We build garden machines for a large tool brand that reopens our prices every year. It wants a LiDAR robotic lawn mower for private gardens, to sell in the middle of its range.

1. Volume: 50,000 a year. Cost matters: avoid one-off purchases and parts that need much handwork.
2. Keep 1,500 m² mown within a 12-hour day, recharging included, with no buried wire. Cut at least 300 mm wide.
3. Set the cutting height from the phone, from 35 to 80 mm.
4. Leave no more than 20 mm uncut along a wall, on at least one side.
5. Climb 24° of turf and cross a rounded step of 40 mm between lawn and path.
6. Fit the customer's shelter and carton: at most 750 mm long, 650 mm wide and 380 mm high. At most 20 kg, since one person carries it.
7. Use our 32.4 V, 3 Ah pack: 46 x 124 x 80 mm, with a three-pole socket in its top. Working draw is rated at 115 W, and one charge lasts 0.83 h.
8. Dock on the existing station: 37.8 V, 3 A, contacts 225 mm above the ground and 296 mm apart over their outer edges.
9. IP56. Owners will hose it down and leave it in the sun.
10. Meet IEC 60335-2-107. Fingers must not reach the cutters from outside, lifting or a stop command halts them within 2 s, and contact with an obstacle is noticed.
11. Owners change cutters and battery with common tools.

We and our regular suppliers cast, machine, stamp, weld, form sheet and wire, mould plastics and rubber, coat, and assemble electronics.

**Design reasoning**

**What the lawn asks of it**

I start with the slope. At an estimated 18.0 kg, 24° pulls back with 18.0 × 9.81 × sin 24° = 72 N, and I allow 16 N for rolling in grass. On wheels of 220 mm, two driven ones need 88 × 0.11 / 2 = 4.8 N m each. A bought 52 mm planetary gearmotor gives 5 N m at 35 rpm and 8 N m peak. At 35 rpm the mower does 0.40 m/s, and its 61 rpm limit gives 0.70 m/s.

Shorted windings slow a wheel but can't hold it: on a slope the mower would creep, perhaps into someone. So each drive motor has a brake on its tail that springs shut without current. Holding 24° takes 72 × 0.11 / 2 = 4.0 N m a wheel. A brake of 0.1 N m gives 6.5 N m through the 65:1 gearbox, which is below its peak.

I drive the rear wheels and let two casters carry the nose. Driving and steering the front wheels would need extra motors, and weight shifts off the front just when the mower climbs. The difference in speed between the rear wheels does the steering.

The structure has more in hand than the motor. With the whole weight on one wheel, 177 N acts 25 mm outside the 6001 bearing. That is 4.4 N m, or 26 MPa in the 12 mm shaft, where hardened steel stands over 100 MPa. The gearmotor's mount is filled nylon, and peak torque loads each of its four screws with 8 / (4 × 0.041) = 49 N. The flat on the shaft is the hard spot: 8 N m on 17 mm of length presses its edge with about 130 MPa. That is too much for a plastic wheel, so a sintered steel hub takes the flat and passes the torque on through three M5 screws.

**Two discs, and a cutter for the edge**

One 300 mm disc would be the cheapest cutter. With 12 mm of guard round it and its rear against the deep bay for drives and battery, it runs about 11 mm into the casters' swing. Two smaller discs fit. They stand 179 mm apart on a slanted line, so their centres are 162 mm apart across the path. Each sweeps 168 mm. The cut is 330 mm wide, the tracks overlap by 6 mm, and the blades stay 11 mm apart. Side by side at that spacing, they would leave a strip of grass between them.

Each disc sits directly on a 3,000 rpm brushless motor and carries three razor blades that swing on M4 shoulder screws. One blade pulls with about 16 N, which a moulded nylon disc with threaded inserts carries.

The discs can't cut along a wall: the outer blade tip is 74 mm inside the left wheel's cap. Moving the disc out would run it into the wheel. So I hang a line trimmer on the left flank. Its line reaches 353 mm from the centre, about 40 mm past its guard. Two pawls feed line at each start and stop, and a knife cuts it to a radius of 90 mm.

**Height without lifting the body**

I could raise the whole body on its wheels. That means moving four wheels in step under 177 N, and the charging contacts would meet the dock at one cutting height only. Instead, only the deck moves. It runs on two 8 mm hardened rods in ball bushes, from 30 to 80 mm of cut. Two collars, 10 mm long, hang from the tower's top and end the travel there. Without them the deck would reach 90 mm, and its guard's foot would stand 80 mm above the ground instead of 70, with more room for a hand. A Tr8 x 2 screw lifts it at 5 mm/s with 80 N rated, and its shallow thread locks itself. The deck only rests on the nut's shoe, so it can ride up over a stone at any cut below the highest.

It also sinks by its own weight. The motors weigh 1.3 kg and the rest of the deck an estimated 0.7 kg, together 20 N. Against that stand the two rubber boots that seal the motor cups, with an estimated 5 N each, and the air they push. Two boots of 43 mm mean radius displace 0.6 litre over 50 mm. A 32 mm membrane vent passes this with about 3 N of resistance.

**One dry body under a floating shell**

Sealing each board and connector separately would add cost fifty thousand times over. I put the electronics in one tub of glass-filled polypropylene under a PC-ABS cover. A soft silicone sponge, 4.8 mm high in a 3 mm groove, seals them under 14 screws. Solid rubber would bow the flanges open between the screws. The battery has its own well, open below and closed by a gasketed lid, so the owner never opens the cover.

The ASA shell is moulded in its colour and needs no paint. It stands on four rubber feet, and magnets over Hall sensors report a touch through the closed cover. It gives 7 mm to the rear before two horns on the tub take the blow. Stopping within that from 0.25 m/s needs 0.25² / 0.014 = 4.5 m/s², or 4.4 N m a wheel. The mower must therefore slow down near anything it sees.

The stop button works the same way: two magnets, two linear Hall sensors and no hole in the cover. A lost magnet or broken lead reads as a stop. The casters drop 4 mm when the nose is lifted, and that is sensed too. A lift by the rear handle leaves them loaded; sensing that, by tilt or at the drive wheels, has to be worked out.

A comb of fins runs in front of and behind the discs, with closed walls at the sides, down to 10 mm below the blades. The gaps are at most 8.8 mm, so grass passes and a 12 mm test finger doesn't.

**What keeps the yearly price down**

At this volume nearly every plastic piece earns an injection mould. Walls are mostly 3 to 4 mm with 1 to 2° of draft, and slides are kept to the pieces with side holes or undercuts. Wheels, mounts, casters, discs and boots are the same left and right. The charging contact is stamped brass, and turned over it fits the other side. Caster pins are cold headed and hubs sintered, because turning would waste time and metal on each. Only the bearing and ball-bush seats are bored after moulding. Motors, LiDAR, camera and pack are bought as tested units, and four sizes of thread-forming screw serve all the housings.

**Leads, assembly and service**

Ten plugs meet on the main board. The blade motors' cables hang in free bows that take up the deck's travel. Nearly everything fixed to the cover gathers on the vision board, and a folded 20-core flat lead joins that to the main board. The charging lead runs there directly, in a loop. Both are long enough to plug in with the cover held 120 mm up. The trimmer has a sealed plug of its own.

The tub is filled from above: boots, lift, deck and tower. Casters and drive units follow, then the main board and the cover. The sealed body is leak tested with its vent and battery well capped before shell, top, wheels and discs go on. Battery and trimmer come last. A blade comes off with one screw, the battery with four, and the spool cap by pressing two tabs.

**Check against the brief**

- Volume: suited to 50,000 a year. Price: not costed; to be worked out before release.
- Area: 0.33 × 0.40 × 3,000 s, less 15% overlap, is about 335 m² a charge. Five runs and four charges of about 1.5 h take some 10 h. Met on paper, with LiDAR and camera in place of a wire; what slowing to 0.25 m/s near obstacles costs has to be worked out, and the route tested.
- Cut width: met, 330 mm against 300. Height: met at the discs, 30 to 80 mm against 35 to 80; missed along the wall, where the trimmer's line stays at 44 mm. Will the buyer accept one height there? Changing it takes a second lift. The processor's radio can take the height from the phone; the app has to be worked out and tested.
- Wall strip: the line reaches far enough, but the guard it still needs will take part of the 20 mm, and a second pass has to take the 16 mm left between its track and the discs'. How closely the mower steers is to be tested.
- Slope: missed on grip. Torque isn't shown to be enough: a straight climb takes 4.8 of 5 N m, and the mass is an estimate. Under 0.8 kg more uses up the rest, and the guards still to come add some; to be checked by weighing, and a stronger gearmotor worked out. Turning uphill draws on the 8 N m peak. With half the weight on the drive wheels, the tyres need a grip of about 1.0 before weight shifts back. To be tested on wet turf, which hardly gives that: a larger share of the weight must sit on the drive wheels, by moving parts or the axle and not by ballast, and how much has to be worked out. The brakes lock the wheels but add no grip: standing on 24° takes 72 / (0.5 × 177 × cos 24°), or about 0.9, and more with the nose downhill. Until the weight is moved, the mower may slide on wet turf with its wheels locked, perhaps into someone.
- Step: the nose clears it, with its teeth at 42 mm. At low cuts the deck's guard touches the edge and has to slide up over it. The climb is to be tested. A sharp 40 mm edge would need a push of 3.5 times the caster's load, and will stop it.
- Size: met, about 680 x 586 x 336 mm over brush and wheel caps, against 750 x 650 x 380. Mass: 18.0 kg of 20 by estimate; not shown until the new guards are added and it is weighed.
- Run time: 97.2 Wh / (115 + 2) W = 0.83 h, with nothing to spare on a new pack; an aged one will fall short. The 2 W over the rated draw hold the two drive brakes open at half their voltage. At full voltage they would take 8 W and leave 0.79 h. The 2 W must be saved elsewhere, and the draw summed with the trimmer running, then measured. Must an aged pack last as long? The buyer has to say.
- Dock: met in position, contacts at 225 mm and 296 mm. The charging diode keeps the pack below its full 37.8 V, so a transistor with less drop must replace it.
- IP56: to be tested. Sun: ASA stands it; the outer parts of PC-ABS, PC, PP and nylon need UV-stable grades, and the heat in the closed tub is to be worked out.
- Safety: missed at the trimmer, whose line runs about 40 mm outside its guard with only soft bristles over it. The guard must reach past and below the line, with fins like the deck's; how far has to be worked out within the wall's 20 mm. At the discs the comb's gaps stop a finger, but at the highest cut the guard's foot stands 70 mm up, and a hand under the skirt might get below it; to be tested. I count this as missed too until the fins and side walls reach deeper; how deep has to be worked out, as it costs clearance at low cuts. A lift by the rear handle isn't sensed yet, so that is missed too. Disc stopping time is estimated at 1.3 s; this, the trimmer's stop and contact sensing are to be tested.
- Owner service: met with a screwdriver, for one screw a blade and four at the battery.

Two weak spots remain. The trimmer is rigid on the chassis, so a blow there shows only in the inertial unit and the motor current; the whole trimmer must give and report a touch as the shell does, since a guard that gave alone would run into the line. A bump at full speed, or on grass too wet for the tyres to brake that hard, uses up the shell's 7 mm and reaches the horns. Even from 0.25 m/s the stop needs a grip of 80 / (0.5 × 177) = 0.9, so a longer stroke or a lower speed has to be worked out.

The model that follows has none of the changes that are still to be worked out. I won't release it before the guards, the touch and lift sensing, the torque, the grip, the cutting height along the wall and the price are settled.

design.py (build123d, millimetres) builds the pieces and their assembly, and ends with product, the parts list, where each made piece names the folder of its shop programs. Its other words: bodies: what moves as one, the first standing still; joins: how the copies of a body hold; joints: a tree, each at 0 in the pose drawn; after: joints that move first; holds_by: the pair that keeps a setting, or hand, or load; lifted: off the floor for this move; stops: copies that meet at the end of a range; couples: gears, screws, belts and cables; rolls: how it runs on the floor; springs: their two ends; cables: drawn only; order: each copy with the way it comes from, and how far; show: about six seconds of the product at work; along: threaded on before the wire is fixed; in_place: wound, tied or threaded where it sits; yearly: how many are made in a year; spec: the ratings, loads, sizes and flows of such a product; drives: what moves each axis; unit: two parts of one bought reducer or screw. Part 1 of 5:

FILE: design.py
"""LiDAR robotic lawn mower with two blade discs and a side trimmer. The nose points to -x, the trimmer is on the -y side."""

import math
from functools import cache

from build123d import *


def slope(angle):
    return math.tan(math.radians(angle))


def between(rows, x):
    """The second value of the rows, read off at x along straight lines."""
    a, b = next((pair for pair in zip(rows, rows[1:]) if x <= pair[1][0]), rows[-2:])
    return a[1] + (b[1] - a[1]) * (x - a[0]) / (b[0] - a[0])


def both(spots):
    """Places on the right, and the same on the left."""
    return [(x, side * y, *rest) for x, y, *rest in spots for side in (1, -1)]


def whole(half):
    """A symmetric outline from its right half, which runs from front to back."""
    return [(x, -y, *rest) for x, y, *rest in half] + list(half[::-1])


def oblong(x0, x1, y0, y1, r):
    return [(x0, y0, r), (x1, y0, r), (x1, y1, r), (x0, y1, r)]


def around(r, count, start=0, centre=(0, 0)):
    turns = [math.radians(start + 360 * k / count) for k in range(count)]
    return [(centre[0] + r * math.cos(t), centre[1] + r * math.sin(t)) for t in turns]


WALL = 3  # of the outer mouldings
DRAFT, PIN_DRAFT = 1.5, 0.6  # on walls; on ribs, bosses and core pins
SEAM = 0.4  # between two mouldings that meet in view
CORNER_R, THIN_CORNER_R, ROOT_R = 2, 1.5, 1  # inside corners: between thick walls, between thin ones, at the root of a rib
SHUT_OFF = 4  # the lean of edges along which the halves of a mould shut

# Drive wheels
AXLE_X, AXLE_Z = 194, 110
ARCH_R, ARCH_TRIM_R = 118, 130  # the opening round a wheel, and the dark trim round that

# White shell. One row a station, from the nose round to the tail: the foot of its side (x, y), the height of the crease above it on the
# right and on the left, how the flank swells (share across, share up), the shoulder (x, y, z) and the edge of the opening (x, y, z).
FOOT_Z, SIDE_DRAFT = 130, 2
SHELL = [
    ((-327, 0), 136, 136, (0.4, 0.6), (-309, 0, 164), (-283, 0, 177)),
    ((-326, 128), 136, 136, (0.4, 0.6), (-308, 110, 164), (-283, 109, 177)),
    ((-320, 158), 137, 137, (0.35, 0.62), (-301, 132, 168), (-279, 124, 179)),
    ((-291, 191), 139, 139, (0.3, 0.65), (-277, 153, 183), (-262, 140, 189)),
    ((-255, 213), 142, 142, (0.3, 0.65), (-248, 166, 195), (-240, 150, 199)),
    ((-225, 218), 145, 145, (0.3, 0.65), (-214, 170, 204), (-212, 158, 208)),
    ((-140, 218), 153, 155, (0.3, 0.62), (-140, 169, 215), (-140, 152, 220)),
    ((-60, 218), 160, 187, (0.35, 0.6), (-60, 164, 225), (-60, 143, 231)),
    ((20, 219), 169, 213, (0.45, 0.55), (20, 159, 235), (20, 134, 243)),
    ((66, 220), 184, 224, (0.6, 0.5), (70, 155, 242), (70, 128, 250)),
    ((106, 221), 214, 231, (0.7, 0.35), (115, 151, 250), (115, 123, 257)),
    ((148, 222), 237, 240, (0.8, 0.2), (155, 148, 259), (155, 119, 263)),
    ((194, 222), 245, 245, (0.85, 0.1), (196, 144, 266), (196, 114, 269)),
    ((242, 221), 236, 236, (0.87, 0.15), (240, 139, 271), (235, 110, 274)),
    ((280, 210), 222, 222, (0.93, 0.2), (282, 130, 276), (265, 105, 279)),
    ((330, 165), 205, 205, (0.93, 0.2), (317, 110, 280), (294, 89, 284)),
    ((346, 100), 200, 200, (0.7, 0.3), (335, 80, 282), (312, 55, 287)),
    ((348, 0), 200, 200, (0.7, 0.3), (339, 0, 283), (316, 0, 288)),
]
HEM_FRONT = [(-400, 131), (-322, 131), (-243, 123)]  # the shell's lower edge from the side, x and z
HEM_RIGHT = [(71, 153)]
HEM_LEFT = [(-117, 136), (-100, 152), (-62, 174), (-15, 192), (50, 207), (122, 219)]  # it rises over the trimmer
TAIL_SEAM = [(252, 227), (254, 259), (297, 265), (326, 272), (360, 272)]  # between shell and tail panel
LAP = 4  # the front skirt reaches up behind the shell

# Front skirt: height and how far it stands out from the shell's foot
SKIRT = [(20, 11), (83, 9.8), (101, -3), (230, -7.5)]
SKIRT_WALL = 3.5  # and that of the shell
SKIRT_HEM = [(-400, 55), (-316, 55), (-285, 44), (-70, 44), (-55, 50), (160, 55)]
RIB_PITCH, RIB_COUNT, RIB_HIGH = 6, 59, 1.3
COMB_PITCH, COMB_COUNT, COMB_Z = 24, 11, 42  # the teeth pass over a step of 40
DEFLECTOR = [(-228, -226), (-122, -256, 30), (-82, -256, 4), (-80, -226)]  # ahead of the trimmer

# Rear skirt: its plan at the widest and at the top, and the deck that carries the tail panel
REAR_SKIRT = [((40, 226), (40, 222)), ((200, 226), (200, 222)), ((274, 226), (238, 219)), ((311, 222), (248, 203)), ((329, 207), (263, 180)), ((336, 176), (274, 155)), ((338, 100), (288, 100)), ((339, 0), (291, 0))]
REAR_BELT_Z, REAR_TOP_Z = 110, 246
REAR_HEM = [(20, 54), (100, 54), (310, 74), (400, 74)]
REAR_DECK = [(280, 216), (304, 205), (317, 199), (360, 190)]

# Tail panel: its foot, the throat that it curves through, and its top under the shell's lip
TAIL = [
    ((222, 218, 242), (222, 156, 243), (222, 143, 268)),
    ((252, 216, 232), (250, 149, 237), (250, 138, 270)),
    ((280, 204, 218), (277, 143, 228), (281, 128, 272)),
    ((302, 171, 208), (301, 124, 224), (311, 108, 276)),
    ((313, 120, 203), (313, 88, 228), (328, 78, 279)),
    ((316, 0, 201), (316, 0, 230), (332, 0, 280)),
]
TAIL_VENT, TAIL_VENT_Z = (126, 11), 235

# Lid. Rows along it: x, height of the crown, half width of the crown, half width and height of the edge
LID = [(-305, 237, 98, 158, 226), (-213, 252, 94, 149, 233), (-93, 266, 87, 136, 246), (-13, 273.5, 82, 128, 255), (112, 283.5, 74, 115, 268.5), (200, 288, 66, 106, 277.5), (263, 290.5, 58, 99, 284), (320, 291.5, 50, 90, 288.5)]
LID_PLAN = [(-297, 103, 5), (-213, 149.5, 12), (284, 97, 48), (312, 52, 60)]
HATCH_PLAN = [(-221, 58, 5), (-93, 50.5, 5)]
FINGER_PLAN, FINGER_Z = [(-99, 51, 2), (-82, 49.5, 4)], 260
STOP_PLAN = [(-69, 49.5, 7), (-23, 47, 7)]
DISPLAY_PLAN = [(-13, 45.5, 6), (64, 41, 6)]
RECESS_PLAN, RECESS = [(-77, 58, 9), (74, 50, 10)], 0.8  # round stop button and display
RAIN_X, RAIN_Y, RAIN_STUD = 92, 8.5, (4, 17, 6.6, 2.6)  # its shank and its head
RAIN_SLEEVE = (0.4, 7, 13)  # a terminal on each stud: wall, how far it is pushed on, length

# Black band under the lid: its top and its hidden lower edge each lie in a sloping plane (x, z at both ends)
BAND_TOP, BAND_LOW = ((-213, 229), (312, 285.5)), ((-213, 200), (312, 279))
BAND_TOP_PLAN = [(-250, 151.5, 3), (283, 95, 47), (310.5, 51, 59)]
BAND_LOW_PLAN = [(-250, 161, 3), (285, 101.5, 50), (313.5, 53, 61)]
NOSE_BACK, BAND_GAP_Y = -213, 142

# Nose: its plan at the floor and at the level of the charging contacts
NOSE_FLOOR_Z, WING_Z = 173, 222
NOSE_LOW_PLAN = [(-272, 114, 5), (-240, 134, 40), (NOSE_BACK - 2, 143, 2)]
NOSE_TOP_PLAN = [(-291, 108, 5), (-246, 134, 40), (NOSE_BACK - 0.5, 147, 2)]
CONTACT_X, CONTACT_Y, CONTACT_W, CONTACT_T = -294, 148, 10, 1.5
CONTACT_BLOCK = (-299, 95, 116, 229.5)  # over each contact's root: front, sides, top
CONTACT_EYE = (8.5, 1.6)  # the lead is soldered into it
PANE, PANE_T, WINDOW, CAMERA_Z, LENS_Z, NOSE_SEAM_Y = (90, 43), 1, (76, 33), 201, 206, 47.2
GRILLE_Y, GRILLE_Z, GRILLE_PITCH, GRILLE_HOLES, GRILLE_GROOVE = 72.5, 206, (2.9, 5), (11, 6), (33, 2.4, 0.8)  # only the right one has holes
SPEAKER_R = 12  # inside the rim that is glued on; the holes beyond it are blind
CAMERA_GASKET = (88, 44), (78, 35)  # it seals the room between camera and pane

# Cowl round the LiDAR. Rows: x, half width, height
LIDAR_X, LIDAR_TOP, DOME_R, RING_D = 194, 336, 26, 80
COWL = [(105, 70, 307), (150, 66, 308), (194, 62, 308), (235, 57.5, 307.5), (266, 53, 304), (288, 44, 299), (299, 27, 295)]
COWL_WALL, COWL_FRONT, COWL_SLOPE = 2.5, 111, ((118, 285), (138, 311))
SLOT_PITCH, SLOT_COUNT, SLOT_W, BLIND_SLOTS = 6.4, 20, 3, 2  # so many at each end are only sunk

# Trimmer. Rows of the hood: x, its outer side and its height
TRIM_AT = TRIM_X, TRIM_Y = 20, -263
HOOD = [(-104, -232, 128), (-92, -254, 150), (-62, -276, 171), (-20, -292, 190), (25, -298, 202), (60, -291, 205), (82, -274, 203), (92, -246, 190)]
HOOD_Z = 88
HOOD_PANEL, HOOD_PANEL_T = [(-66, HOOD_Z), (-65, 132), ((-62, 144), (-51, 156)), ((-13, 175), (42, 184)), ((61, 177), (68, 160)), (70, HOOD_Z)], 0.8  # raised on its side; x and z
TRIM_PLAN = [(-124, -234, 3), (-112, -264, 25), (-42, -303, 120), (40, -314, 120), (112, -298, 60), (138, -268, 20), (138, -234, 3)]

# Thread-forming screws: pilot hole, clearance hole, boss
BIG_PILOT, BIG_CLEAR, BIG_BOSS = 3.3, 4.5, 8.4  # for ST4.2
SMALL_PILOT, SMALL_CLEAR, SMALL_BOSS = 2.3, 3.2, 6  # for ST2.9
TINY_PILOT, TINY_CLEAR, TINY_BOSS = 1.7, 2.5, 5  # for ST2.2
INSERT_D, INSERT_L = 5, 8  # the maker's hole for the M4 heat-set insert, which is drawn without the knurl that melts into its wall
MAGNET_D, MAGNET_H = 6, 3
BOARD_T = 1.6
PRESS, LIGHT_PRESS, MAGNET_SEAT = 0.07, 0.05, MAGNET_D + 0.1  # a moulded bore's grip on steel, and on a thin pin; room for glue

# What ties the outer mouldings together
SKIRT_LUGS = [(x, side * y, z, root_x, side * root_y) for x, y, z, root_x, root_y in ((-303, 70, 135.5, -321, 70), (-265, 190, 131, -270, 198)) for side in (1, -1)]  # screw, top, root
SKIRT_LUGS += [(-155, 205, 139, -155, 212), (-155, -205, 137.5, -155, -212), (40, 204, 162, 40, 211.5), (48, -180, 212.5, 48, -210.5)]
LUG_W = 16
ARCH_SCREWS, ARCH_SCREW_Z = both([(160, 134), (228, 132)]), 241
DECK_OPENING = [(-20, 178, 3), (106, 178, 6), (136, 121, 10), (268, 121, 14), (281, 86, 20)]
TAIL_SCREWS, TAIL_TAB_X, TAIL_TAB = [(y, 219) for y in (-62, 0, 62)], 299, 2.8
FRONT_FEET, REAR_FEET, FOOT_H = both([(-195, 176)]), both([(300, 153)]), 25
FRONT_BUMPS, REAR_BUMPS, BUMP_Z = both([(-110, 162)]), both([(291, 104)]), 173  # magnets over the bump sensors
ARM_NOTCH, SKIRT_END = (-14, 172), (96, 210)  # x and z of the skirt's notch behind the trimmer, and of its ends
BAND_SCREWS = both([(-150, 90), (-10, 86), (130, 76)])
BAND_OPENING = [(-84, 75, 12), (20, 72, 40), (274, 56, 18)]
CONTACT_SCREWS, NOSE_SCREWS, CHIMNEY_Z = both([(-256, 102)]), both([(-232, 76)]), WING_Z + 3
NOSE_POSTS, NOSE_OPENING = both([(-267, 40)]), (-242.5, -219.5, -52, 52)
CAMERA_X, CAMERA_W, CAMERA_SCREWS = -266, 82, both([(-254, 49)])
LID_SCREWS = both([(150, 42), (250, 28)])
COWL_SCREWS, COWL_TOP = around(34.5, 3, 0, (LIDAR_X, 0)), 308.5
HINGE_X, HINGE_Z, HINGE_D, HINGE_Y, HATCH_OPEN = -218, 247.6, 4, 62.5, 75
HEEL = [(8, 2.6), (-3.2, 1.2), (-3.4, -1), (-15, -3.1), (-15, -6.1), (0, -6.6)]  # about the hinge; the heels are the open hatch's stop
HEEL_PITCH, HEEL_COUNT, HEEL_STOP_Z = 24, 5, 235
HATCH_REST, HATCH_REST_Z = both([(-102, 38)]), 260.5
HATCH_CATCH, CATCH_Z, CATCH_GAP = [(-104, 0)], 258.8, 0.5  # two magnets keep it shut

# Stop button
STOP_X, STOP_TOP = -46, ((-69, 277), (-23, 281))
STOP_FLANGE_Z, STOP_FLANGE_T, STOP_TRAVEL = 261, 2.2, 4
STOP_SPRINGS, STOP_MAGNETS, SPRING_SEAT_Z = both([(STOP_X, 16)]), both([(STOP_X, 36)]), 272
SPRING_D, SPRING_WIRE, SPRING_FREE = 9, 0.7, 32

# Display and keys
DISPLAY_X, DISPLAY_T = 25.5, 2
DISPLAY_TOP = ((-13, 272.9), (64, 279.1))
KEY_X, KEY_PITCH, SCREEN, SCREEN_X = 42, 21, (26, 60), 11
KEYS, KEY_D = [(KEY_X - DISPLAY_X, k * KEY_PITCH) for k in (-1, 0, 1)], 9.6
PANEL_BOARD, PANEL_Z = (64, 70), 260.8
PANEL_SCREWS = [(DISPLAY_X + dx, y) for dx in (-27, 27) for y in (-30.5, 30.5)]

# Sealed chassis
TUB = [(-255, 152, 18), (-166, 152, 15), (-140, 178, 15), (-80, 178, 15), (-54, 152, 15), (305, 152, 45)]
TUB_WALL, COVER_WALL, TUB_DRAFT, FLANGE_W = 4, 3.5, 1, 6
FLANGE_Z, RIM_Z = 146, 153
FLANGE_TOP = FLANGE_Z + TUB_WALL
FOOT_TOP = FLANGE_TOP + FOOT_H
FRONT_FLOOR, MID_FLOOR, REAR_FLOOR, FLOOR_STEPS = 132, 112, 68, (-178, 137)
FLOOR_RIBS = (-125, -60, -20, 20, 125)
HANDLE, HANDLE_Z, HANDLE_T = (330, 132), (70, 110), 5  # its outer face and its width; a hand reaches it under the rear skirt
BUMP_STROKE, HORN_W, HORN_Z = 7, 18, 130  # the shell gives so far; then two horns of the tub take the front skirt's lugs
GROOVE, SEAL_W, SEAL_H = (-1.5, 3), 3.8, 4.8  # the seal is a soft sponge, so the flanges stay shut between their screws
COVER_SCREWS = both([(-265, 95), (-218, 162), (-110, 188), (-30, 162), (125, 162), (255, 162), (315, 50)])
SHOULDER_Z, ROOF_Z, TOP_Z, LIDAR_Z = 170, 224, 248, 276
ROOF_PLAN = [(-205, 128, 20), (-15, 133, 80), (120, 110, 80), (272, 88, 25)]
TOP_PLAN = [(-79, 72, 10), (20, 69, 40), (262, 53.4, 15)]
LIDAR_SCREWS, LIDAR_BODY, LIDAR_SEAL = around(34, 3, 60, (LIDAR_X, 0)), 56, 30
VENT_AT, VENT_D = (-110, -100), 32  # it passes the air that the boots move, so the deck sinks by its weight
PANEL_HOLE, PORT_D = (DISPLAY_X + 12, -22), 12
NOSE_SOCKETS = both([(-231, 22)])  # camera and speaker plug into the right one, charging contacts and rain studs into the left
SWITCH_AT, SWITCH_Z, SWITCH_D, SWITCH_TRAVEL, TURRET_D = (-130, 0), 250, 12, 1.5, 28  # the main switch, under the hatch
SOCKET_AT, SOCKET_D, SOCKET_L = (55, 130), 16, 13  # x and z on the left wall; M16 x 1.5
BATTERY_X, BATTERY, BATTERY_Z = 264, (46, 124, 80), 72
BATTERY_SCREWS, BATTERY_LID = both([(BATTERY_X - 33, 40), (BATTERY_X + 33, 40)]), (80, 148)
GASKET, GASKET_OPENING, GASKET_T = (57, 138), (BATTERY[0] + 2, BATTERY[1] + 2), 2
PACK_PLUG, PACK_PLUG_Y, PACK_PLUG_Z, PACK_PLUG_REACH, PACK_PLUG_LEAD = (10, 24), 30, 161, 10, 1.2  # the pack slides onto it
PACK_PLUG_SCREWS, PACK_KEY = [(BATTERY_X, PACK_PLUG_Y + dy) for dy in (-17, 21)], (BATTERY_X + BATTERY[0] / 2, -30, 2.4)  # plug and pack fit one way round only

# Boards
MAIN_X, MAIN_Z, MAIN_BOARD = -163, 144, (110, 190)
MAIN_HOLES = [(x, y) for x in (-49, 49) for y in (-89, 0, 89)]
VISION_X, VISION_Z, VISION_BOARD = -162, 202, (70, 110)
VISION_HOLES = [(x, y) for x in (-26, 26) for y in (-50, 50)]
SOC, SOC_H, PAD_T, PAD_GAP = 23, 2.2, 2, 1.6
SPREADER, SPREADER_T, SPREADER_HOLES, SPREADER_CLEAR = (70, 230), 2, [(x, y) for x in (-20, 20) for y in (-64, 64)], 8
SPREADER_Z = VISION_Z + BOARD_T + SOC_H + PAD_GAP
HALL_BOARD, HALL_REACH, HALL_PLUG_X, HALL_PAD = (-14, 17, 12), 14, -9.5, 2.3  # ends and width; screw to sensor; screw to plug; board to roof
HALL_RIB = (10, 1.6, 4.4)  # one on each side of a board keeps its sensor under the magnet
BUMP_OFFSET = 4  # a bump sensor lies on the flank of its magnet's field, so it tells which way the shell moves
MAIN_PLUGS = {
    "battery": (46, 74), "charge": (-20, 86), "right drive": (22, 62), "right blade": (-30, 36), "lift": (47, 16), "vision": (-22, 0),
    "height": (47, -14), "left blade": (20, -36), "left drive": (33, -68), "trimmer": (2, -86),
}
VISION_PLUGS = {  # on its underside; it gathers all that is fixed to the cover
    "main": (-23, 0), "nose": (-30, 22), "switch": (30, 16), "lidar": (30, -21), "panel": (12, -49),
    **{f"{hand} {sensor}": (x, side * y) for hand, side in (("right", 1), ("left", -1)) for sensor, x, y in (("caster", -30, 38), ("front bump", -14, 49), ("rear bump", -3, 49), ("stop", 30, 35))},
}
PANEL_PLUG, HEIGHT_PLUG = (PANEL_HOLE[0] - DISPLAY_X, PANEL_HOLE[1]), (0, 30)

# Drive units, along their axis from the tub's collar outward
COLLAR_Y, COLLAR_BORE, MOUNT_PITCH, MOUNT_T = 165, 58, 58, 3.5
GLAND_D, GLAND_L, GLAND_LEAD = 62.7, 4, (2.2, 18)  # for the O-ring; the length and angle of its lead-in
GEARBOX_D, GEARBOX_L, GEARBOX_PCD, DRIVE_MOTOR_D, DRIVE_MOTOR_L = 52, 48, 43, 45, 94  # the last 28 of the motor are its brake
DRIVE_BEARING, DRIVE_BEARING_Z, BORED_PRESS = (12, 28, 8), 3, 0.05  # 6001-2RS, and the grip of its bored seat
DRIVE_SHAFT_D = DRIVE_BEARING[0] - 0.025  # 12 f7: the bearing slides on by hand, so no press loads the gearbox
DRIVE_SEAL, DRIVE_SEAL_Z = (12, 22, 7), 13
DRIVE_FLAT, HUB_Z, HUB_FACE = 11, 22, 42
HUB_D, HUB_FLANGE, HUB_PCD, HUB_WALL, HUB_WEB = 44, 8, 31, 3.5, 3
FLAT_RUN_OUT = 0.5  # a hub is clamped by its web on the shaft's end, and stays clear of the flat's step

# Drive wheel, from its inner edge outward
WHEEL_Y, WHEEL_W, RIM_R, TREAD_R = 177, 40, 95, 101
WEB_Z, WEB_T = COLLAR_Y + HUB_FACE - WHEEL_Y, 4
LUG_COUNT, SPOKE_COUNT = 22, 6
RING_R, RING_Z, STAR_R, STAR_HUB_R, SPOKE_W = 92, 44, 73, 42, (34, 38)
RING_SCREWS = around(66, 3, 30)
CAP_R, CAP_Z = 30.5, 54
COLLAR_R, SNAP_COUNT, SNAP_T, SNAP_ROOT = CAP_R - 3.5, 3, 1.4, WEB_Z - 4  # spring fingers hold the cap
SNAP_WIDTHS = [(WEB_Z - 7, 6.8), (WEB_Z, 7.6), (WEB_Z + 11, 6.4)]

# Casters
CASTER_AT, CASTER_R, CASTER_W, TRAIL = both([(-232, 113)]), 55, 32, 30
STEM_D, AXLE_D, CASTER_DROP, CASTER_RIM_R = 10, 8, 4, 48
FORK_GAP, FORK_LEG, CROWN_Z, STEM_HEAD_Z, CASTER_HUB = 18.2, 4.4, 119, 111.5, 16.4
HOLDER_Z, HOLDER_TOP, HOLDER_SCREWS, HOLDER_D = 128, 144, [(0, -31), (0, 31)], 20
CLIP_Z = HOLDER_TOP + 1 + CASTER_DROP
STEM_TOP = CLIP_Z + 3
AXLE_HEAD_Y = FORK_GAP + FORK_LEG - 0.4
STEM_PLAY, AXLE_PLAY = 0.2, 0.06  # off the shanks; the stem's plastic bushes close in their seats, and it must still drop by its weight
STEM, STEM_GROOVE = (STEM_D, STEM_PLAY, 15, STEM_TOP - STEM_HEAD_Z, HOLDER_Z - 2 - STEM_HEAD_Z), (8, CLIP_Z - STEM_HEAD_Z, 1.05)  # shank, play, head, length, knurl; for DIN 6799 8
AXLE, AXLE_GROOVE = (AXLE_D, AXLE_PLAY, 13, 2 * AXLE_HEAD_Y + 3.5), (7, 2 * AXLE_HEAD_Y + 0.2, 0.95)  # for DIN 6799 7

# Hall sensors hang under the cover: x, y, the roof above them and the board's heading
HUNG_HALLS = [(x - BUMP_OFFSET, y, SHOULDER_Z, 180) for x, y in FRONT_BUMPS] + [(x, y + math.copysign(BUMP_OFFSET, y), SHOULDER_Z, math.copysign(90, y)) for x, y in REAR_BUMPS]
HUNG_HALLS += [(x, y, SHOULDER_Z, 180) for x, y in CASTER_AT] + [(x, y, TOP_Z, 0) for x, y in STOP_MAGNETS]

# Cutting deck, from the blades' plane up. Its own x runs from the left disc to the right one
DECK_AT, DECK_TURN, DISC_GAP = (-4, 8), 115, 179
CUT_HEIGHT, CUT_RANGE, FLOAT = 60, (30, 80), 20  # the deck is drawn at 60, called the middle cut below, though half the travel is at 55
DISCS = [(DISC_GAP / 2, 0), (-DISC_GAP / 2, 0)]
DISC_R, DISC_Z, DISC_T, DISC_SEAT_Z, PIVOT_R = 70, 0.9, 3, 9.5, 58
BLADE, BLADE_T, BLADE_HOLE, BLADE_TIP = (35, 18), 0.6, 6.2, 25.5
BLADE_BEVEL = 15  # degrees, on both long edges
DISC_HUB_D, DISC_HUB_FLANGE, DISC_HUB_L, DISC_HUB_WEB, DISC_PCD = 36, 5, 9.5, 2.5, 25
GUARD_FOOT, GUARD_HEM, GUARD_Z, GUARD_R, GUARD_WAIST = -10, 2, 16, 89, 48
FIN_PITCH, FIN_COUNT, FIN_T, FIN_REACH = 11, 31, 2.6, 8  # under its hem the guard is a comb: grass passes between the fins, a finger doesn't
CUP_Z, CUP_D, CUP_FLOOR, NOTCH_Z, NOTCH_W, BRIDGE_Z = GUARD_Z + 3, 65, 3.5, 124, 8, 128
BLADE_MOTOR, BLADE_MOTOR_PCD, BLADE_SHAFT, BLADE_FLAT = (57, 58), 46, 8, 7
MOTOR_SEAL, MOTOR_GROOVE = (52, 1.5), (25.9, 27.9, 1.15)  # an O-ring under each motor; its groove's radii and depth
WELL_R, WELL_Z = 52, 140
BOOT_T, BOOT_FOLDS, BOOT_R, BOOT_GRIP = 1.2, 5, (37.5, 48.5), 0.978  # its lower cuff is moulded under size
CUFF, BOOT_FLANGE, CUFF_SQUEEZE = (2.4, 5), 2, 0.17  # a ring squeezes the upper cuff against the well, and the flange onto its rim
BOOT_RING_Z, BOOT_RING_T, EAR_R, EAR_COUNT, EAR_TURN = WELL_Z + 1.7, 2.8, 61, 4, 35
BOOT_SCREWS = around(EAR_R, EAR_COUNT, EAR_TURN)

# Height lift, in the deck's x and y, heights from the floor
RODS, ROD_D, ROD_Z, ROD_L, ROD_BOSS_Z = [(-23, -24), (23, -24)], 8, 114.5, 125, 125
ROD_PLAY, ROD_END_ROOM = 0.15, 0.8  # the second rod stands in slots, and takes its pitch from the carrier; room over the rods and the height board
ROD_BUSH, BUSH_Z, SLEEVE_L, SLEEVE_D = (ROD_D, 15, 45), 98, 32.7, 21  # LM8LUU; on the deck. Its upper end is the deck's top stop
BUSH_GROOVE, BUSH_SPAN = (14.3, 1.1), 35  # a circlip in each of its two grooves holds it in its sleeve
BUSH_CLIP = (1, 2.2, 3.6, 3.3, 1.7)  # DIN 471 15: thickness, back, lugs, gap, plier holes
BUSH_CLIP_Z = [BUSH_Z + (ROD_BUSH[2] - BUSH_SPAN) / 2 + dz for dz in (BUSH_SPAN - BUSH_CLIP[0], 0)]
SLEEVE_Z = (BUSH_CLIP_Z[0] - SLEEVE_L, BUSH_CLIP_Z[0])
SHOE, SHOE_Z, SHOE_H, NUT_FLANGE, NUT_SCREWS = (62, 19), 116, 8, (22, 3.5), [(-8, 0), (8, 0)]  # on the deck
SHOE_POSTS, SHOE_PIN, SHOE_PIN_Z = [(-26, 0), (26, 0)], (5, 80), 136  # the shoe's lower stop; a pin in the first post keeps it from turning
LEAD, LEAD_D, JOURNAL_D, JOURNAL_Z, THRUST_Z = 2, 8, 5, 117, 121  # Tr8 x 2
JOURNAL_PLAY = 0.15  # off its ends, since their plastic bushes close in their seats
MODULE, GEAR_TEETH, PINION_TEETH, GEAR_Z, GEAR_W, GEAR_BORE, GEAR_FLAT = 1, 36, 30, 123, 7, 6, 5.5
LIFT_MOTOR_Y, LIFT_PLATE_Z, LIFT_PLATE_T, LIFT_PCD = MODULE * (GEAR_TEETH + PINION_TEETH) / 2, 134.8, 1.2, 22
LIFT_PLATE, LIFT_SCREWS = (-27, 27, 17.5, 56), [(x, y) for x in (-22, 22) for y in (24, 50)]
TOWER_Z, TOWER_TOP, TOWER_W, TOWER_HEEL = 128, 233, 33, -90
TOWER_SCREWS = [(x, y) for y in (-53, -82) for x in (-13, 13)]
STRIP, STRIP_Y, STRIP_Z, STRIP_MAGNET = (16, 120), -26, 117, (0, -18)

# Trimmer
TRIM_MOTOR, TRIM_MOTOR_Z, TRIM_PCD, TRIM_SHAFT_Z = (44, 62), 78, 30, 58
ARM_Z, ARM_T, ARM_SCREWS = 124, 4, [(TRIM_X + dx, y) for dx in (-16, 16) for y in (-174, -192)]
GUARD_SCREWS = [(TRIM_X - 38, -258), (TRIM_X + 38, -258)]
HOOD_SCREWS = [(-110, -242), (-45, -285), (25, -297), (124, -252)]
TRIM_DECK_Z, TRIM_HEM_Z = 76, 55
BRUSH_L, BRUSH_DROOP, BRUSH_LIP, TUFTS = 50, 20, 2.5, 58
HEAD_R, HEAD_Z, LINE_Z, LINE_D, LINE_R = 27, (38, 70), 44, 1.6, 90
SPOOL_HUB, POST_Z, SPOOL_TOP, COIL_R, EYELET_D = 13, 42, 57, 16, 5
# Line feed: spinning flings two pawls from the spool's inner ring of lugs to the outer one, and their springs bring them back.
# The line's pull turns the spool half a pitch at each start and each stop, 8 mm of line in all, and the knife trims what is too long
FEED_RINGS, FEED_LUGS, FEED_LUG, FEED_TURN = (13, 17, 21), 12, (1.8, 2.5), 8  # radii; to a ring; thick and high; of the first
PAWL, PAWL_X, PAWL_Z, PAWL_TRAVEL, PAWL_TOOTH = (13, 8, 6.5), 7, 59.8, 3.5, (14, 16.2, 2)
PAWL_END, PAWL_SPRING = PAWL_X + PAWL[0] + PAWL_TRAVEL, (3.5, 0.3, 11, 17)  # across, wire, fitted and free length
PAWL_GATE_X, PAWL_RELIEF = PAWL_X + 3, (1, 8.5, 3)  # the track's walls are cut back where the pawl's gate passes: from, to, high
KNIFE_X, KNIFE_Z, KNIFE_T, KNIFE_BEND, KNIFE_BEVEL = TRIM_X + LINE_R + 0.3, 57, 0.8, 1.6, 25  # its inner face, and the top of its foot
KNIFE_DROP, KNIFE_FOOT, KNIFE_W, KNIFE_EDGE, KNIFE_HOLES = 19, 12, 18, (6, 13), both([(7.5, 4.5)])  # where the edge begins, and how far it stands ahead
SPOOL_R, TAB_R, TAB_T, TAB_Z, TAB_WINDOW = 21, 24, 1.5, 50, (14, 10)  # two tabs of the cap catch in windows of the head, and spinning holds them there
TAB_WIDTHS, CAP_RIM_Z = [(HEAD_Z[0] - 3, 12.6), (TAB_Z + 8, 10.2)], 41

# Bought units
SHAFT_ROOT, TIE_W, PLUG_Z, PLUG_L, NUT_T, SWITCH_L = 5, 3.6, 22, 26, 3, 23
GASKET_GAP, FOAM_T, SEAL_WASHER = 1.4, 8, (4.5, 7, 0, 1)
PINION_CLIP = (5, 11, 0.7)  # DIN 6799 5


def plan(corners, z=0, grow=0):
    """A sketch at height z from corners (x, y, radius), grown all round. z may be two points (x, z) of a sloping plane."""
    spots = [Vector(c[0], c[1]) for c in corners]
    hand = math.copysign(1, sum(a.cross(b).Z for a, b in zip(spots, spots[1:] + spots[:1])))
    lift = (lambda p: Vector(p.X, p.Y, between(z, p.X))) if isinstance(z, tuple) else (lambda p: Vector(p.X, p.Y, z))
    bends = []
    for k, corner in enumerate(corners):
        come, go = (spots[k] - spots[k - 1]).normalized(), (spots[(k + 1) % len(spots)] - spots[k]).normalized()
        tip = spots[k] + Vector(come.Y + go.Y, -come.X - go.X) * (hand * grow / (1 + come.dot(go)))
        r = max(corner[2] + grow * math.copysign(1, come.cross(go).Z * hand), 0.3) if corner[2:] and corner[2] else 0
        half = math.acos(come.dot(go)) / 2
        bends.append([lift(p) for p in (tip - come * r * math.tan(half), tip + (go - come).normalized() * r * (1 / math.cos(half) - 1), tip + go * r * math.tan(half))])
    edges = []
    for (a, m, b), following in zip(bends, bends[1:] + bends[:1]):
        if (a - b).length > 1e-6 and isinstance(z, tuple):
            edges.append(Edge.make_spline([a, m, b]))
        elif (a - b).length > 1e-6:
            edges.append(Edge.make_three_point_arc(a, m, b))
        edges.append(Edge.make_line(b, following[0]))
    return Face(Wire(edges))


def drafted(corners, z0, z1, draft=DRAFT, grow=0, on=Plane.XY):
    """A block from z0 that narrows toward z1."""
    ends = [on * plan(corners, z0, grow), on * plan(corners, z1, grow - abs(z1 - z0) * slope(draft))]
    return Solid.make_loft([end.outer_wire() for end in ends], ruled=True)


def pins(spots, z0, z1, d, draft=PIN_DRAFT, on=Plane.XY):
    """Round posts or core pins, d across at z1 and wider toward z0."""
    root = d / 2 + abs(z1 - z0) * slope(draft)
    feet = [on * Location((x, y, z0), (0 if z1 > z0 else 180, 0, 0)) for x, y, *_ in spots]
    one = Solid.make_cone(root, d / 2, abs(z1 - z0)) if draft else Solid.make_cylinder(root, abs(z1 - z0))
    return [one.moved(foot) for foot in feet]


def web(a, b, z0, z1, t=2, draft=PIN_DRAFT, on=Plane.XY):
    """A rib from a to b, t thick at z1 and thicker toward its root at z0."""
    a, b = Vector(*a[:2]), Vector(*b[:2])
    side = (b - a).normalized().cross(Vector(0, 0, t / 2))
    return drafted([(p.X, p.Y) for p in (a + side, b + side, b - side, a - side)], z1, z0, -draft, on=on)


def profile(points):
    """A sketch in the plane XZ."""
    return Face(Wire.make_polygon([(x, 0, z) for x, z in points]))


def across(edges, y0, y1):
    """A profile of (x, z) corners drawn from y0 to y1. A pair of points in place of a corner is an arc through the first to the second."""
    lines, last = [], edges[0]
    for step in [*edges[1:], edges[0]]:
        spots = [Vector(x, y0, z) for x, z in ([last, *step] if isinstance(step[0], tuple) else [last, step])]
        lines.append(Edge.make_three_point_arc(*spots) if len(spots) == 3 else Edge.make_line(*spots))
        last = (spots[-1].X, spots[-1].Z)
    return Solid.extrude(Face(Wire(lines)), (0, y1 - y0, 0))


def rates(points, steps):
    """Tangents of a curve through the points that never overshoots them."""
    runs = [(b - a) / h for a, b, h in zip(points, points[1:], steps)]
    mean = lambda p, q, g, h: 3 * (g + h) / ((2 * h + g) / p + (h + 2 * g) / q) if p * q > 0 else 0
    return [runs[0], *(Vector(*(mean(p, q, g, h) for p, q in zip(a, b))) for a, b, g, h in zip(runs, runs[1:], steps, steps[1:])), runs[-1]]


def ring_rates(ring, steps):
    return rates([ring[-1], *ring, ring[0]], [steps[-1], *steps])[1:-1]


def ring_edges(ring, steps, cuts):
    """A closed smooth rail through the stations, in one edge from each cut to the next."""
    ways, edges = ring_rates(ring, steps), []
    for a, b in zip(cuts, [*cuts[1:], cuts[0] + len(ring)]):
        at = [k % len(ring) for k in range(a, b + 1)]
        marks = [sum(steps[k] for k in at[:n]) for n in range(len(at))]
        poles = [p for k, n in zip(at, at[1:]) for p in (ring[k] + ways[k] * steps[k] / 3, ring[n] - ways[n] * steps[k] / 3)]
        edges.append(Edge.make_bspline([ring[at[0]], *poles, ring[at[-1]]], sorted(2 * marks + 2 * [0, marks[-1]]), 3))
    return edges


def closed(right, left=None):
    """All stations of a rail, anticlockwise from the nose, from those of its right and left side."""
    left = [Vector(p[0], -p[1], p[2]) for p in left or right]
    return left + [Vector(*p) for p in right[::-1] if p[1]]


def spacing(ring):
    return [(b - a).length for a, b in zip(ring, ring[1:] + ring[:1])]


def stood_out(ring, steps, by, z):
    """The rail moved out in plan, at other heights."""
    ways = [Vector(w.Y, -w.X).normalized() for w in ring_rates(ring, steps)]
    pick = lambda value, k: value[k] if isinstance(value, list) else value
    return [Vector(p.X, p.Y, pick(z, k)) + w * pick(by, k) for k, (p, w) in enumerate(zip(ring, ways))]


def curved(a, control, b, count=4):
    """Rails on a parabola from a to b."""
    return [[p * (1 - t) ** 2 + c * 2 * t * (1 - t) + q * t * t for p, c, q in zip(a, control, b)] for t in (k / count for k in range(count + 1))]


def hull(bands, steps, cuts, wall=0):
    """A solid through bands of rails, from the bottom up; the first and last rail are flat. With wall, the room inside it."""
    normals = []
    for rails in bands:
        ups = [[b - a for a, b in zip(rails[max(k - 1, 0)], rails[min(k + 1, len(rails) - 1)])] for k in range(len(rails))]
        normals.append([[w.cross(u).normalized() for w, u in zip(ring_rates(rail, steps), up)] for rail, up in zip(rails, ups)])
    for low, high in zip(normals, normals[1:]):
        low[-1] = high[0] = [(a + b) / (1 + a.dot(b)) for a, b in zip(low[-1], high[0])]
    for k, past in ((0, 1), (-1, -1)):
        normals[k][k] = [Vector(n.X, n.Y).normalized() + Vector(0, 0, past) for n in normals[k][k]]
    lines = [[ring_edges([p - n * wall for p, n in zip(rail, way)], steps, cuts) for rail, way in zip(rails, ways)] for rails, ways in zip(bands, normals)]
    faces = [Face(Wire(lines[0][0])), Face(Wire(lines[-1][-1]))]
    for rails in lines:
        faces += map(Face.make_surface_from_curves, *rails) if len(rails) == 2 else Shell.make_loft(map(Wire, rails)).faces()
    solid = Solid(Shell(faces))
    return solid if solid.volume > 0 else Solid(solid.wrapped.Reversed())


def on_arch(x, r=ARCH_TRIM_R):
    return x, AXLE_Z + math.sqrt(r * r - (x - AXLE_X) ** 2)


# The skin, as the solids that its mouldings are cut from


@cache
def shell_foot():
    ring = closed([(*row[0], FOOT_Z) for row in SHELL])
    return ring, [(a + b) / 2 for a, b in zip(spacing(ring), spacing(closed([row[4] for row in SHELL])))]


SHELL_CUTS = [2, 5, 9, 14, 20, 25, 29, 32]


@cache
def shell_body(wall=0):
    foot, steps = shell_foot()
    heights = [p.Z for p in closed([(*row[0], row[1]) for row in SHELL], [(*row[0], row[2]) for row in SHELL])]
    crease = stood_out(foot, steps, [(FOOT_Z - z) * slope(SIDE_DRAFT) for z in heights], heights)
    floor = stood_out(foot, steps, (FOOT_Z - 100) * slope(SIDE_DRAFT), 100)
    shoulder, edge = (closed([row[k] for row in SHELL]) for k in (4, 5))
    swell = [row[3] for row in SHELL + SHELL[-2:0:-1]]
    control = [Vector(p.X + (q.X - p.X) * a, p.Y + (q.Y - p.Y) * a, p.Z + (q.Z - p.Z) * b) for p, q, (a, b) in zip(crease, shoulder, swell)]
    ledge = [q + (q - p).normalized() * 8 for p, q in zip(shoulder, edge)]
    top = [Vector(p.X * 0.7, p.Y * 0.6, 310) for p in ledge]
    return hull([[floor, crease], curved(crease, control, shoulder), [shoulder, ledge], [ledge, top]], steps, SHELL_CUTS, wall)


def shell_opening():
    steps, edge = shell_foot()[1], closed([(*row[5][:2], 0) for row in SHELL])
    return hull([[stood_out(edge, steps, 0.6, 150), stood_out(edge, steps, -0.6, 330)]], steps, [1, 6, 10, 15, 19, 24, 28, 33])


def below_hem(lift=0):
    """All that lies under the shell's lower edge."""
    r, tail = ARCH_TRIM_R + SEAM + lift, [(x - lift, z + lift) for x, z in TAIL_SEAM]
    sides = []
    for hem, y in ((HEM_RIGHT, 400), (HEM_LEFT, -400)):
        line = [(x, z + lift) for x, z in HEM_FRONT + hem[:-1]] + [on_arch(hem[-1][0], r), (on_arch(AXLE_X, r), on_arch(tail[0][0], r)), *tail[1:]]
        sides.append(across([(-500, 0), (-500, line[0][1]), *line[1:-1], (500, line[-1][1]), (500, 0)], 0, y))
    return sides


@cache
def front_skirt_body(wall=0):
    foot, steps = shell_foot()
    rails = [stood_out(foot, steps, by, z) for z, by in SKIRT]
    return hull([[a, b] for a, b in zip(rails, rails[1:])], steps, SHELL_CUTS, wall)


@cache
def rear_skirt_body(wall=0):
    nose = [((0, 0), (4, 0)), ((2, 200), (6, 196))]
    belt, top = (closed([(*row[k], z) for row in nose + REAR_SKIRT]) for k, z in ((0, REAR_BELT_Z), (1, REAR_TOP_Z)))
    steps = spacing(belt)
    control = stood_out(belt, steps, -2, 180)
    return hull([[stood_out(belt, steps, 2, 30), belt], curved(belt, control, top)], steps, [2, 4, 7, 11, 14, 16], wall)


def under_deck(wall=0, y=300):
    """The rear skirt from the side: the arch's trim, and the deck behind it."""
    r, leg = ARCH_TRIM_R - wall, AXLE_X - ARCH_TRIM_R + wall
    deck = [(x - wall * 0.4, z - wall * 0.9) for x, z in REAR_DECK]
    return across([(leg - 6, 10), on_arch(leg + 0.2, r), (on_arch(AXLE_X, r), on_arch(TAIL_SEAM[0][0] - wall * 0.4, r)), *deck, (deck[-1][0], 10)], -y, y)


@cache
def tail_body(wall=0):
    nose = [((170, 0, 244), (176, 0, 245), (180, 0, 268)), ((172, 200, 244), (178, 140, 245), (182, 128, 268))]
    foot, throat, top = (closed([row[k] for row in nose + TAIL]) for k in range(3))
    steps = [(a + b) / 2 for a, b in zip(spacing(foot), spacing(top))]
    return hull([[stood_out(foot, steps, 0, 180), foot], curved(foot, throat, top), [top, stood_out(top, steps, 0, 300)]], steps, [2, 5, 9, 12], wall)


@cache
def under_lid(drop=0, lean=0):
    """All that lies under the lid's top face, or under a face so much lower. lean: of its sides, beyond the lid."""
    rows = []
    for x, high, crown, edge, low in LID:
        side = (low - high) / (edge - crown)
        half = [(crown - drop * 0.15, high - drop), (edge + 20, low + 20 * side - drop * math.hypot(1, side)), (edge + 20 + (low - 150) * slope(lean), 150)]
        rows.append(Wire.make_polygon([(x, y, z) for y, z in [(-y, z) for y, z in half[::-1]] + half]))
    return Solid.make_loft(rows)


def crown(x):
    return between(LID, x)


@cache
def band_body(wall=0):
    top, low = (tuple((x, z - drop) for x, z in edge) for edge, drop in ((BAND_TOP, wall), (BAND_LOW, wall / 3)))
    return Solid.make_loft([plan(whole(BAND_LOW_PLAN), low, -wall * 0.85).outer_wire(), plan(whole(BAND_TOP_PLAN), top, -wall * 0.7).outer_wire()], ruled=True)


def nose_body(wall=0):
    low, top = ([(x, y, max(r, wall + CORNER_R)) for x, y, r in whole(half)] for half in (NOSE_LOW_PLAN, NOSE_TOP_PLAN))
    rails = [plan(low, NOSE_FLOOR_Z + wall, -wall), plan(top, WING_Z, -wall), plan(top, 245, 0.3 - wall if wall else -0.4)]
    return Solid.make_loft([rail.outer_wire() for rail in rails], ruled=True)


def arch_section(x, y, half, low, high, shoulder):
    """A section across x: flat on top, with shoulders that round down to its foot."""
    right = [(y + half, low), (y + half - shoulder * 0.12, low + (high - low) * 0.62), (y + half - shoulder * 0.45, high), (y + half - shoulder, high)]
    left = [(2 * y - a, b) for a, b in right[::-1]]
    right, left = ([Vector(x, a, b) for a, b in side] for side in (right, left))
    return Wire([Edge.make_bezier(*right), Edge.make_line(right[-1], left[0]), Edge.make_bezier(*left), Edge.make_line(left[-1], right[0])])


@cache
def cowl_body(wall=0):
    rows = [(x, half - wall * (1 + (x > 280) * 0.4), high - wall) for x, half, high in COWL[:-1]] + [(COWL[-1][0] - wall, COWL[-1][1] - wall * 0.6, COWL[-1][2] - wall)]
    return Solid.make_loft([arch_section(x, 0, half + 1.5, crown(x) - 8 - wall, high, min(30, half * 0.6) - wall) for x, half, high in rows])


@cache
def hood_body(wall=0):
    rows = []
    for k, (x, side, high) in enumerate(HOOD):
        end = (k < 2) - (k >= len(HOOD) - 2)
        x, side, high = x + wall * end, side + wall * 1.15, high - wall * 1.1
        round_off = min(34, (-205 - side) * 0.5)
        spots = [Vector(x + end * slope(DRAFT) * (z - HOOD_Z), y, z) for y, z in ((-205, HOOD_Z - 10 - wall), (side, HOOD_Z - 10 - wall), (side + 5, high - round_off * 1.5), (side + 6, high - round_off * 0.6), (side + round_off * 0.4, high - 4), (side + round_off + 4, high - 2), (-205, high))]
        rows.append(Wire([Edge.make_line(*spots[:2]), Edge.make_line(*spots[1:3]), Edge.make_bezier(*spots[2:6]), Edge.make_line(*spots[5:]), Edge.make_line(spots[-1], spots[0])]))
    return Solid.make_loft(rows)


# Features that many mouldings share


def tubes(spots, z0, z1, d, bore, on=Plane.XY):
    """Bosses cored right down to their root at z0."""
    return [post - hole for post, hole in zip(pins(spots, z0, z1, d, on=on), pilots(spots, z1, z0, bore, on))]


def pilots(spots, mouth, bottom, d, on=Plane.XY):
    """Cored holes, a little over d at the mouth."""
    return pins(spots, mouth, bottom, d + 0.1 - 2 * abs(bottom - mouth) * slope(PIN_DRAFT), on=on)


def bush_seats(spots, z0, z1, d, deep, waist, meet):
    """A straight seat at each end of a bore, and two tapered pins that meet between them."""
    return pins(spots, z0, z0 + deep, d - PRESS, 0) + pins(spots, z1, z1 - deep, d - PRESS, 0) + pins(spots, z0 + deep, meet, waist, 1) + pins(spots, z1 - deep, meet, waist, 1)


def slab(x0, x1, y0, y1, z0, z1):
    return Solid.make_box(x1 - x0, y1 - y0, z1 - z0, Plane((x0, y0, z0)))


def below(line, lift=0):
    return across([(line[0][0], 0), *((x, z + lift) for x, z in line), (line[-1][0], 0)], -400, 400)


def level_edges(shape, *heights):
    """The edges that lie level at one of the heights."""
    return shape.edges().filter_by(lambda edge: any(all(abs(edge.position_at(t).Z - z) < 0.01 for t in (0, 0.5, 1)) for z in heights))


def rounded(solid, r, *heights):
    return solid.fillet(r, level_edges(solid, *heights))


def feet(shape, *heights):
    """The edges round all that stands on the level faces at these heights."""
    floors = [face for face in shape.faces().filter_by(Plane.XY) if any(abs(face.center().Z - z) < 0.01 for z in heights)]
    return [edge for floor in floors for foot in floor.inner_wires() for edge in foot.edges()]


def rooted(solid, z, r=CORNER_R, hanging=False):
    """A well or a rib with a fillet round its root, which stands on a face at height z or hangs from it."""
    floor = slab(-500, 500, -500, 500, *((z, 500) if hanging else (0, z)))
    standing = solid.fuse(floor)
    return standing.fillet(r, feet(standing, z)) - floor


def seat_posts(spots, root, z, d, deep):
    """Posts with a straight seat for a magnet or an insert."""
    return [post - seat for post, seat in zip(tubes(spots, root, z, d + 5, d - 0.8), pins(spots, z, z + deep, d, 0))]


def band_seat(x):
    return round(between(BAND_TOP, x) + 0.6, 1)


def lid_seat(x):
    return round(crown(x) + 0.6, 1)


# Floating shell


def make_shell():
    bosses = [boss for x, y, z, *_ in SKIRT_LUGS for boss in tubes([(x, y)], z + 55, z, BIG_BOSS, BIG_PILOT)]
    bosses += tubes(ARCH_SCREWS, 280, ARCH_SCREW_Z, BIG_BOSS, BIG_PILOT) + seat_posts(FRONT_BUMPS, 230, BUMP_Z, MAGNET_SEAT, MAGNET_H)
    bosses += seat_posts(FRONT_FEET, 215, FOOT_TOP, INSERT_D, INSERT_L)
    with BuildPart() as shell:
        add(shell_body())
        add([shell_opening(), *below_hem()], mode=Mode.SUBTRACT)
        add(shell_body(SKIRT_WALL).cut(*bosses), mode=Mode.SUBTRACT)
    return shell.part


def skirt_ribs():
    """The ribs of the bumper, square to its face."""
    foot, steps = shell_foot()
    edges = ring_edges(foot, steps, SHELL_CUTS)
    face = Wire([edges[-2], edges[-1], edges[0]])
    ribs = []
    for k in range(RIB_COUNT):
        at = 0.5 + (k - RIB_COUNT // 2) * RIB_PITCH / face.length
        spot, way = face.position_at(at), face.tangent_at(at)
        out = Vector(way.Y, -way.X) * math.copysign(1, -way.Y)
        top = SKIRT[2][0] - 2 - max(abs(k - RIB_COUNT // 2) - 24, 0) * 2.6
        rails = []
        for z, wide, high in ((40, 4.5, RIB_HIGH), (SKIRT[1][0], 3.6, RIB_HIGH), (top, 3.2, RIB_HIGH / 2)):
            stand = between(SKIRT, z)
            rails.append(Wire.make_polygon([Vector(spot.X, spot.Y, z) + out * (stand + a) + way * (b * wide / 2) for a, b in ((-1.5, -1), (high, -1), (high, 1), (-1.5, 1))]))
        ribs.append(Solid.make_loft(rails, ruled=True))
    return ribs


def behind_skirt(grow=0):
    """What the front skirt leaves free: the wheel arches, and the notch for the trimmer's arm."""
    x, z = ARM_NOTCH
    return [under_deck(-SEAM - grow), across([(x - z * slope(SHUT_OFF) - grow, 0), (x - grow, z + grow), (110, z + grow), (110, 0)], -300, -100)]


def past_skirt(grow=0):
    """All that lies behind the ends of the front skirt, which lean forward over the arches."""
    x, z = SKIRT_END
    return across([(x - grow + (z - high) * slope(SHUT_OFF), high) for high in (0, 300)] + [(400, 300), (400, 0)], -300, 300)


def lug_tip(x, y, root, reach=8):
    return tuple(Vector(x, y) + (Vector(x, y) - Vector(*root)).normalized() * reach)

def make_front_skirt():
    comb = [(k - COMB_COUNT // 2) * COMB_PITCH for k in range(COMB_COUNT)]
    with BuildPart() as skirt:
        add(front_skirt_body())
        add(skirt_ribs())
        add(drafted(DEFLECTOR, SKIRT_HEM[2][1] - 1, SKIRT_HEM[2][1] + SKIRT_WALL))
        teeth = [web((-334, y), (-322.5, y), 98, COMB_Z, 2) for y in comb]
        add([front_skirt_body(SKIRT_WALL), below(SKIRT_HEM), *behind_skirt(), past_skirt()], mode=Mode.SUBTRACT)
        add(Solid.fuse(*below_hem(LAP)), mode=Mode.INTERSECT)
        add([tooth & front_skirt_body(SKIRT_WALL / 2) for tooth in teeth])
        add([web(root, lug_tip(x, y, root), z - SKIRT_WALL, z, LUG_W, DRAFT) for x, y, z, *root in SKIRT_LUGS])
        add([hole for x, y, z, *_ in SKIRT_LUGS for hole in pins([(x, y)], z - SKIRT_WALL, z, BIG_CLEAR, 0)], mode=Mode.SUBTRACT)
    return skirt.part


def wheel_openings(grow=0):
    r = ARCH_R + grow
    line = [(AXLE_X - r - 6, 0), on_arch(AXLE_X - r + 0.2, r), (on_arch(AXLE_X, r), on_arch(AXLE_X + r - 0.2, r)), (AXLE_X + r + 6, 0)]
    return [across(line, side * 190, side * 300) for side in (1, -1)]


def make_rear_skirt():
    seat = ARCH_SCREW_Z - SKIRT_WALL
    hanging = seat_posts(REAR_FEET, 225, FOOT_TOP, INSERT_D, INSERT_L) + seat_posts(REAR_BUMPS, 225, BUMP_Z, MAGNET_SEAT, MAGNET_H)
    sides, roof, ahead = rear_skirt_body(SKIRT_WALL), under_deck(SKIRT_WALL), slab(0, TAIL_SEAM[0][0] - SKIRT_WALL, -400, 400, 0, 300)
    arch = roof & ahead
    front = sides & arch
    front = front.fillet(THIN_CORNER_R, [edge for edge in new_edges(sides, arch, combined=front) if abs(edge.center().Y) > 200 and edge.center().X < AXLE_X])
    with BuildPart() as skirt:
        add(rear_skirt_body())
        add(under_deck(), mode=Mode.INTERSECT)
        add(pins(ARCH_SCREWS, 225, ARCH_SCREW_Z, 16, DRAFT))
        for y, z in TAIL_SCREWS:
            add(web((TAIL_TAB_X - TAIL_TAB / 2, y - 7), (TAIL_TAB_X - TAIL_TAB / 2, y + 7), 200, z + 5, TAIL_TAB - 0.15))
        add(pins(TAIL_SCREWS, TAIL_TAB_X + 1, TAIL_TAB_X - TAIL_TAB - 1, SMALL_CLEAR, 0, Plane.YZ), mode=Mode.SUBTRACT)
        add([hollow.cut(*hanging) for hollow in (front, (sides & roof) - ahead)], mode=Mode.SUBTRACT)
        add([*wheel_openings(), below(REAR_HEM), drafted(whole(DECK_OPENING), 250, 40, 0.6, 1)], mode=Mode.SUBTRACT)
        add(pins(ARCH_SCREWS, 222, seat, 10, DRAFT) + pins(ARCH_SCREWS, seat, ARCH_SCREW_Z, BIG_CLEAR, 0), mode=Mode.SUBTRACT)
    return skirt.part


def tail_zone(shrink=0):
    """The room between the shell's lip and the rear skirt's deck."""
    gap = SEAM + shrink
    line = [(x + gap, z - gap) for x, z in TAIL_SEAM]
    return across([(line[0][0] - 2, 190), *line, (line[-1][0], 190)], -300, 300) - under_deck(-gap, 310)


def make_tail_panel():
    (wide, high), along = TAIL_VENT, Plane.YZ
    with BuildPart() as panel:
        add(tail_body())
        add(tail_zone(), mode=Mode.INTERSECT)
        vent = oblong(-wide / 2, wide / 2, TAIL_VENT_Z - high / 2, TAIL_VENT_Z + high / 2, 4)
        inside = tubes(TAIL_SCREWS, 325, TAIL_TAB_X, SMALL_BOSS + 0.5, SMALL_PILOT, along) + [drafted(vent, 335, 306, 1, 2.8, along)]
        add(tail_body(WALL).cut(*inside), mode=Mode.SUBTRACT)
        add(drafted(vent, 335, 300, 1, 0.3, along), mode=Mode.SUBTRACT)
    return panel.part


# Top


def hatch_opening(grow=0):
    (x, y, r), rear = HATCH_PLAN
    return drafted(whole([(x - 1.4, y, r - 2), rear]), 275, 235, 0.5, 0.8 + grow)


def make_lid():
    hanging = [boss for x, y in BAND_SCREWS for boss in tubes([(x, y)], 295, band_seat(x), SMALL_BOSS, SMALL_PILOT)]
    hanging += tubes(CONTACT_SCREWS, 255, CHIMNEY_Z + CONTACT_T, SMALL_BOSS, SMALL_PILOT) + tubes(NOSE_SCREWS, 255, CHIMNEY_Z, SMALL_BOSS, SMALL_PILOT)
    hanging += [drafted(whole(FINGER_PLAN), 275, FINGER_Z - 2.2, 1, 2.4), drafted(whole(STOP_PLAN), 280, STOP_FLANGE_Z, 1, 2.8)]
    hanging += pins(both([(RAIN_X, RAIN_Y)]), 285, 273, 8) + [pad for x, y in LID_SCREWS for pad in pins([(x, y)], 295, lid_seat(x) - 4, 10)]
    hanging += [web((HINGE_X + dx, y - 4), (HINGE_X + dx, y + 4), 255, HINGE_Z - HINGE_D / 2, 1.6) for dx in (-3.1, 3.1) for y in (-HINGE_Y, HINGE_Y)]
    hanging += [web((-205, y), (-25, y * 0.92), 280, 246, 1.6) - below([(-300, 235), (0, 267)]) for y in (-68, 68)]
    sunk = [plan(whole(RECESS_PLAN), tuple((x, crown(x) + rise) for x, *_ in RECESS_PLAN), 1.5 * rise).outer_wire() for rise in (-1.5, 2)]
    with BuildPart() as lid:
        add(drafted(whole(LID_PLAN), 225, 300, 0.6, 0.3))
        add(under_lid(), mode=Mode.INTERSECT)
        add(drafted(oblong(RAIN_X - 6, RAIN_X + 6, -RAIN_Y - 6, RAIN_Y + 6, 5.5), 278, lid_seat(RAIN_X)))
        for x, y in LID_SCREWS:
            add(pins([(x, y)], 280, lid_seat(x), 9))
        add(pins(COWL_SCREWS, 280, COWL_TOP - 3.5, SMALL_BOSS))
        add(under_lid(WALL).cut(*hanging), mode=Mode.SUBTRACT)
        add(Solid.make_loft(sunk, ruled=True) - under_lid(RECESS), mode=Mode.SUBTRACT)
        add([hatch_opening(), drafted(whole(FINGER_PLAN), 275, FINGER_Z, 3, 0.4), drafted(whole(STOP_PLAN), 280, 255, 1, 0.5), drafted(whole(DISPLAY_PLAN), 285, 265, 0.5, 0.6)], mode=Mode.SUBTRACT)
        add(pins([(LIDAR_X, 0)], 295, 280, LIDAR_BODY + 1.5) + pilots(COWL_SCREWS, COWL_TOP - 3.5, 288, SMALL_PILOT), mode=Mode.SUBTRACT)
        add(pins(LID_SCREWS, 275, 295, BIG_CLEAR, 0) + pins(both([(RAIN_X, RAIN_Y)]), 270, 290, RAIN_STUD[0], 0), mode=Mode.SUBTRACT)
        add(web((HINGE_X, -HINGE_Y - 0.5), (HINGE_X, HINGE_Y + 0.5), 240, HINGE_Z + HINGE_D / 2 + 0.2, HINGE_D + 0.4), mode=Mode.SUBTRACT)
    return lid.part


def make_hatch():
    with BuildPart() as hatch:
        add(drafted(whole(HATCH_PLAN), 245, 275, 0.5, 0.1))
        add(under_lid(), mode=Mode.INTERSECT)
        add(under_lid(WALL).cut(*pins(HATCH_REST, 270, HATCH_REST_Z, 3), *pins(HATCH_CATCH, 270, CATCH_Z, MAGNET_D + 3.6)), mode=Mode.SUBTRACT)
        add(pins(HATCH_CATCH, CATCH_Z, CATCH_Z + MAGNET_H, MAGNET_SEAT, 0), mode=Mode.SUBTRACT)
        with BuildSketch(Plane.XZ):
            with Locations((HINGE_X, HINGE_Z)):
                Circle(HINGE_D / 2)
        extrude(amount=HINGE_Y, both=True)
        add(web((HINGE_X, 0.4 - HATCH_PLAN[0][1]), (HINGE_X, HATCH_PLAN[0][1] - 0.4), HINGE_Z + 2.4, HINGE_Z - 0.2, HINGE_D + 0.1) & drafted(whole(HATCH_PLAN), 245, 275, 0.5, -0.1))
        heel = across([(HINGE_X + x, HINGE_Z + z) for x, z in HEEL], -2, 2) & web((HINGE_X - 20, 0), (HINGE_X + 20, 0), HINGE_Z + 3, HINGE_Z - 7, 2.2, 1)
        with GridLocations(0, HEEL_PITCH, 1, HEEL_COUNT):
            add(heel)
    return hatch.part


def band_gap(grow=0):
    """The opening in the band's front, which the nose closes."""
    return drafted(oblong(-400, -150, -BAND_GAP_Y, BAND_GAP_Y, 0), 190, 240, SHUT_OFF, grow)
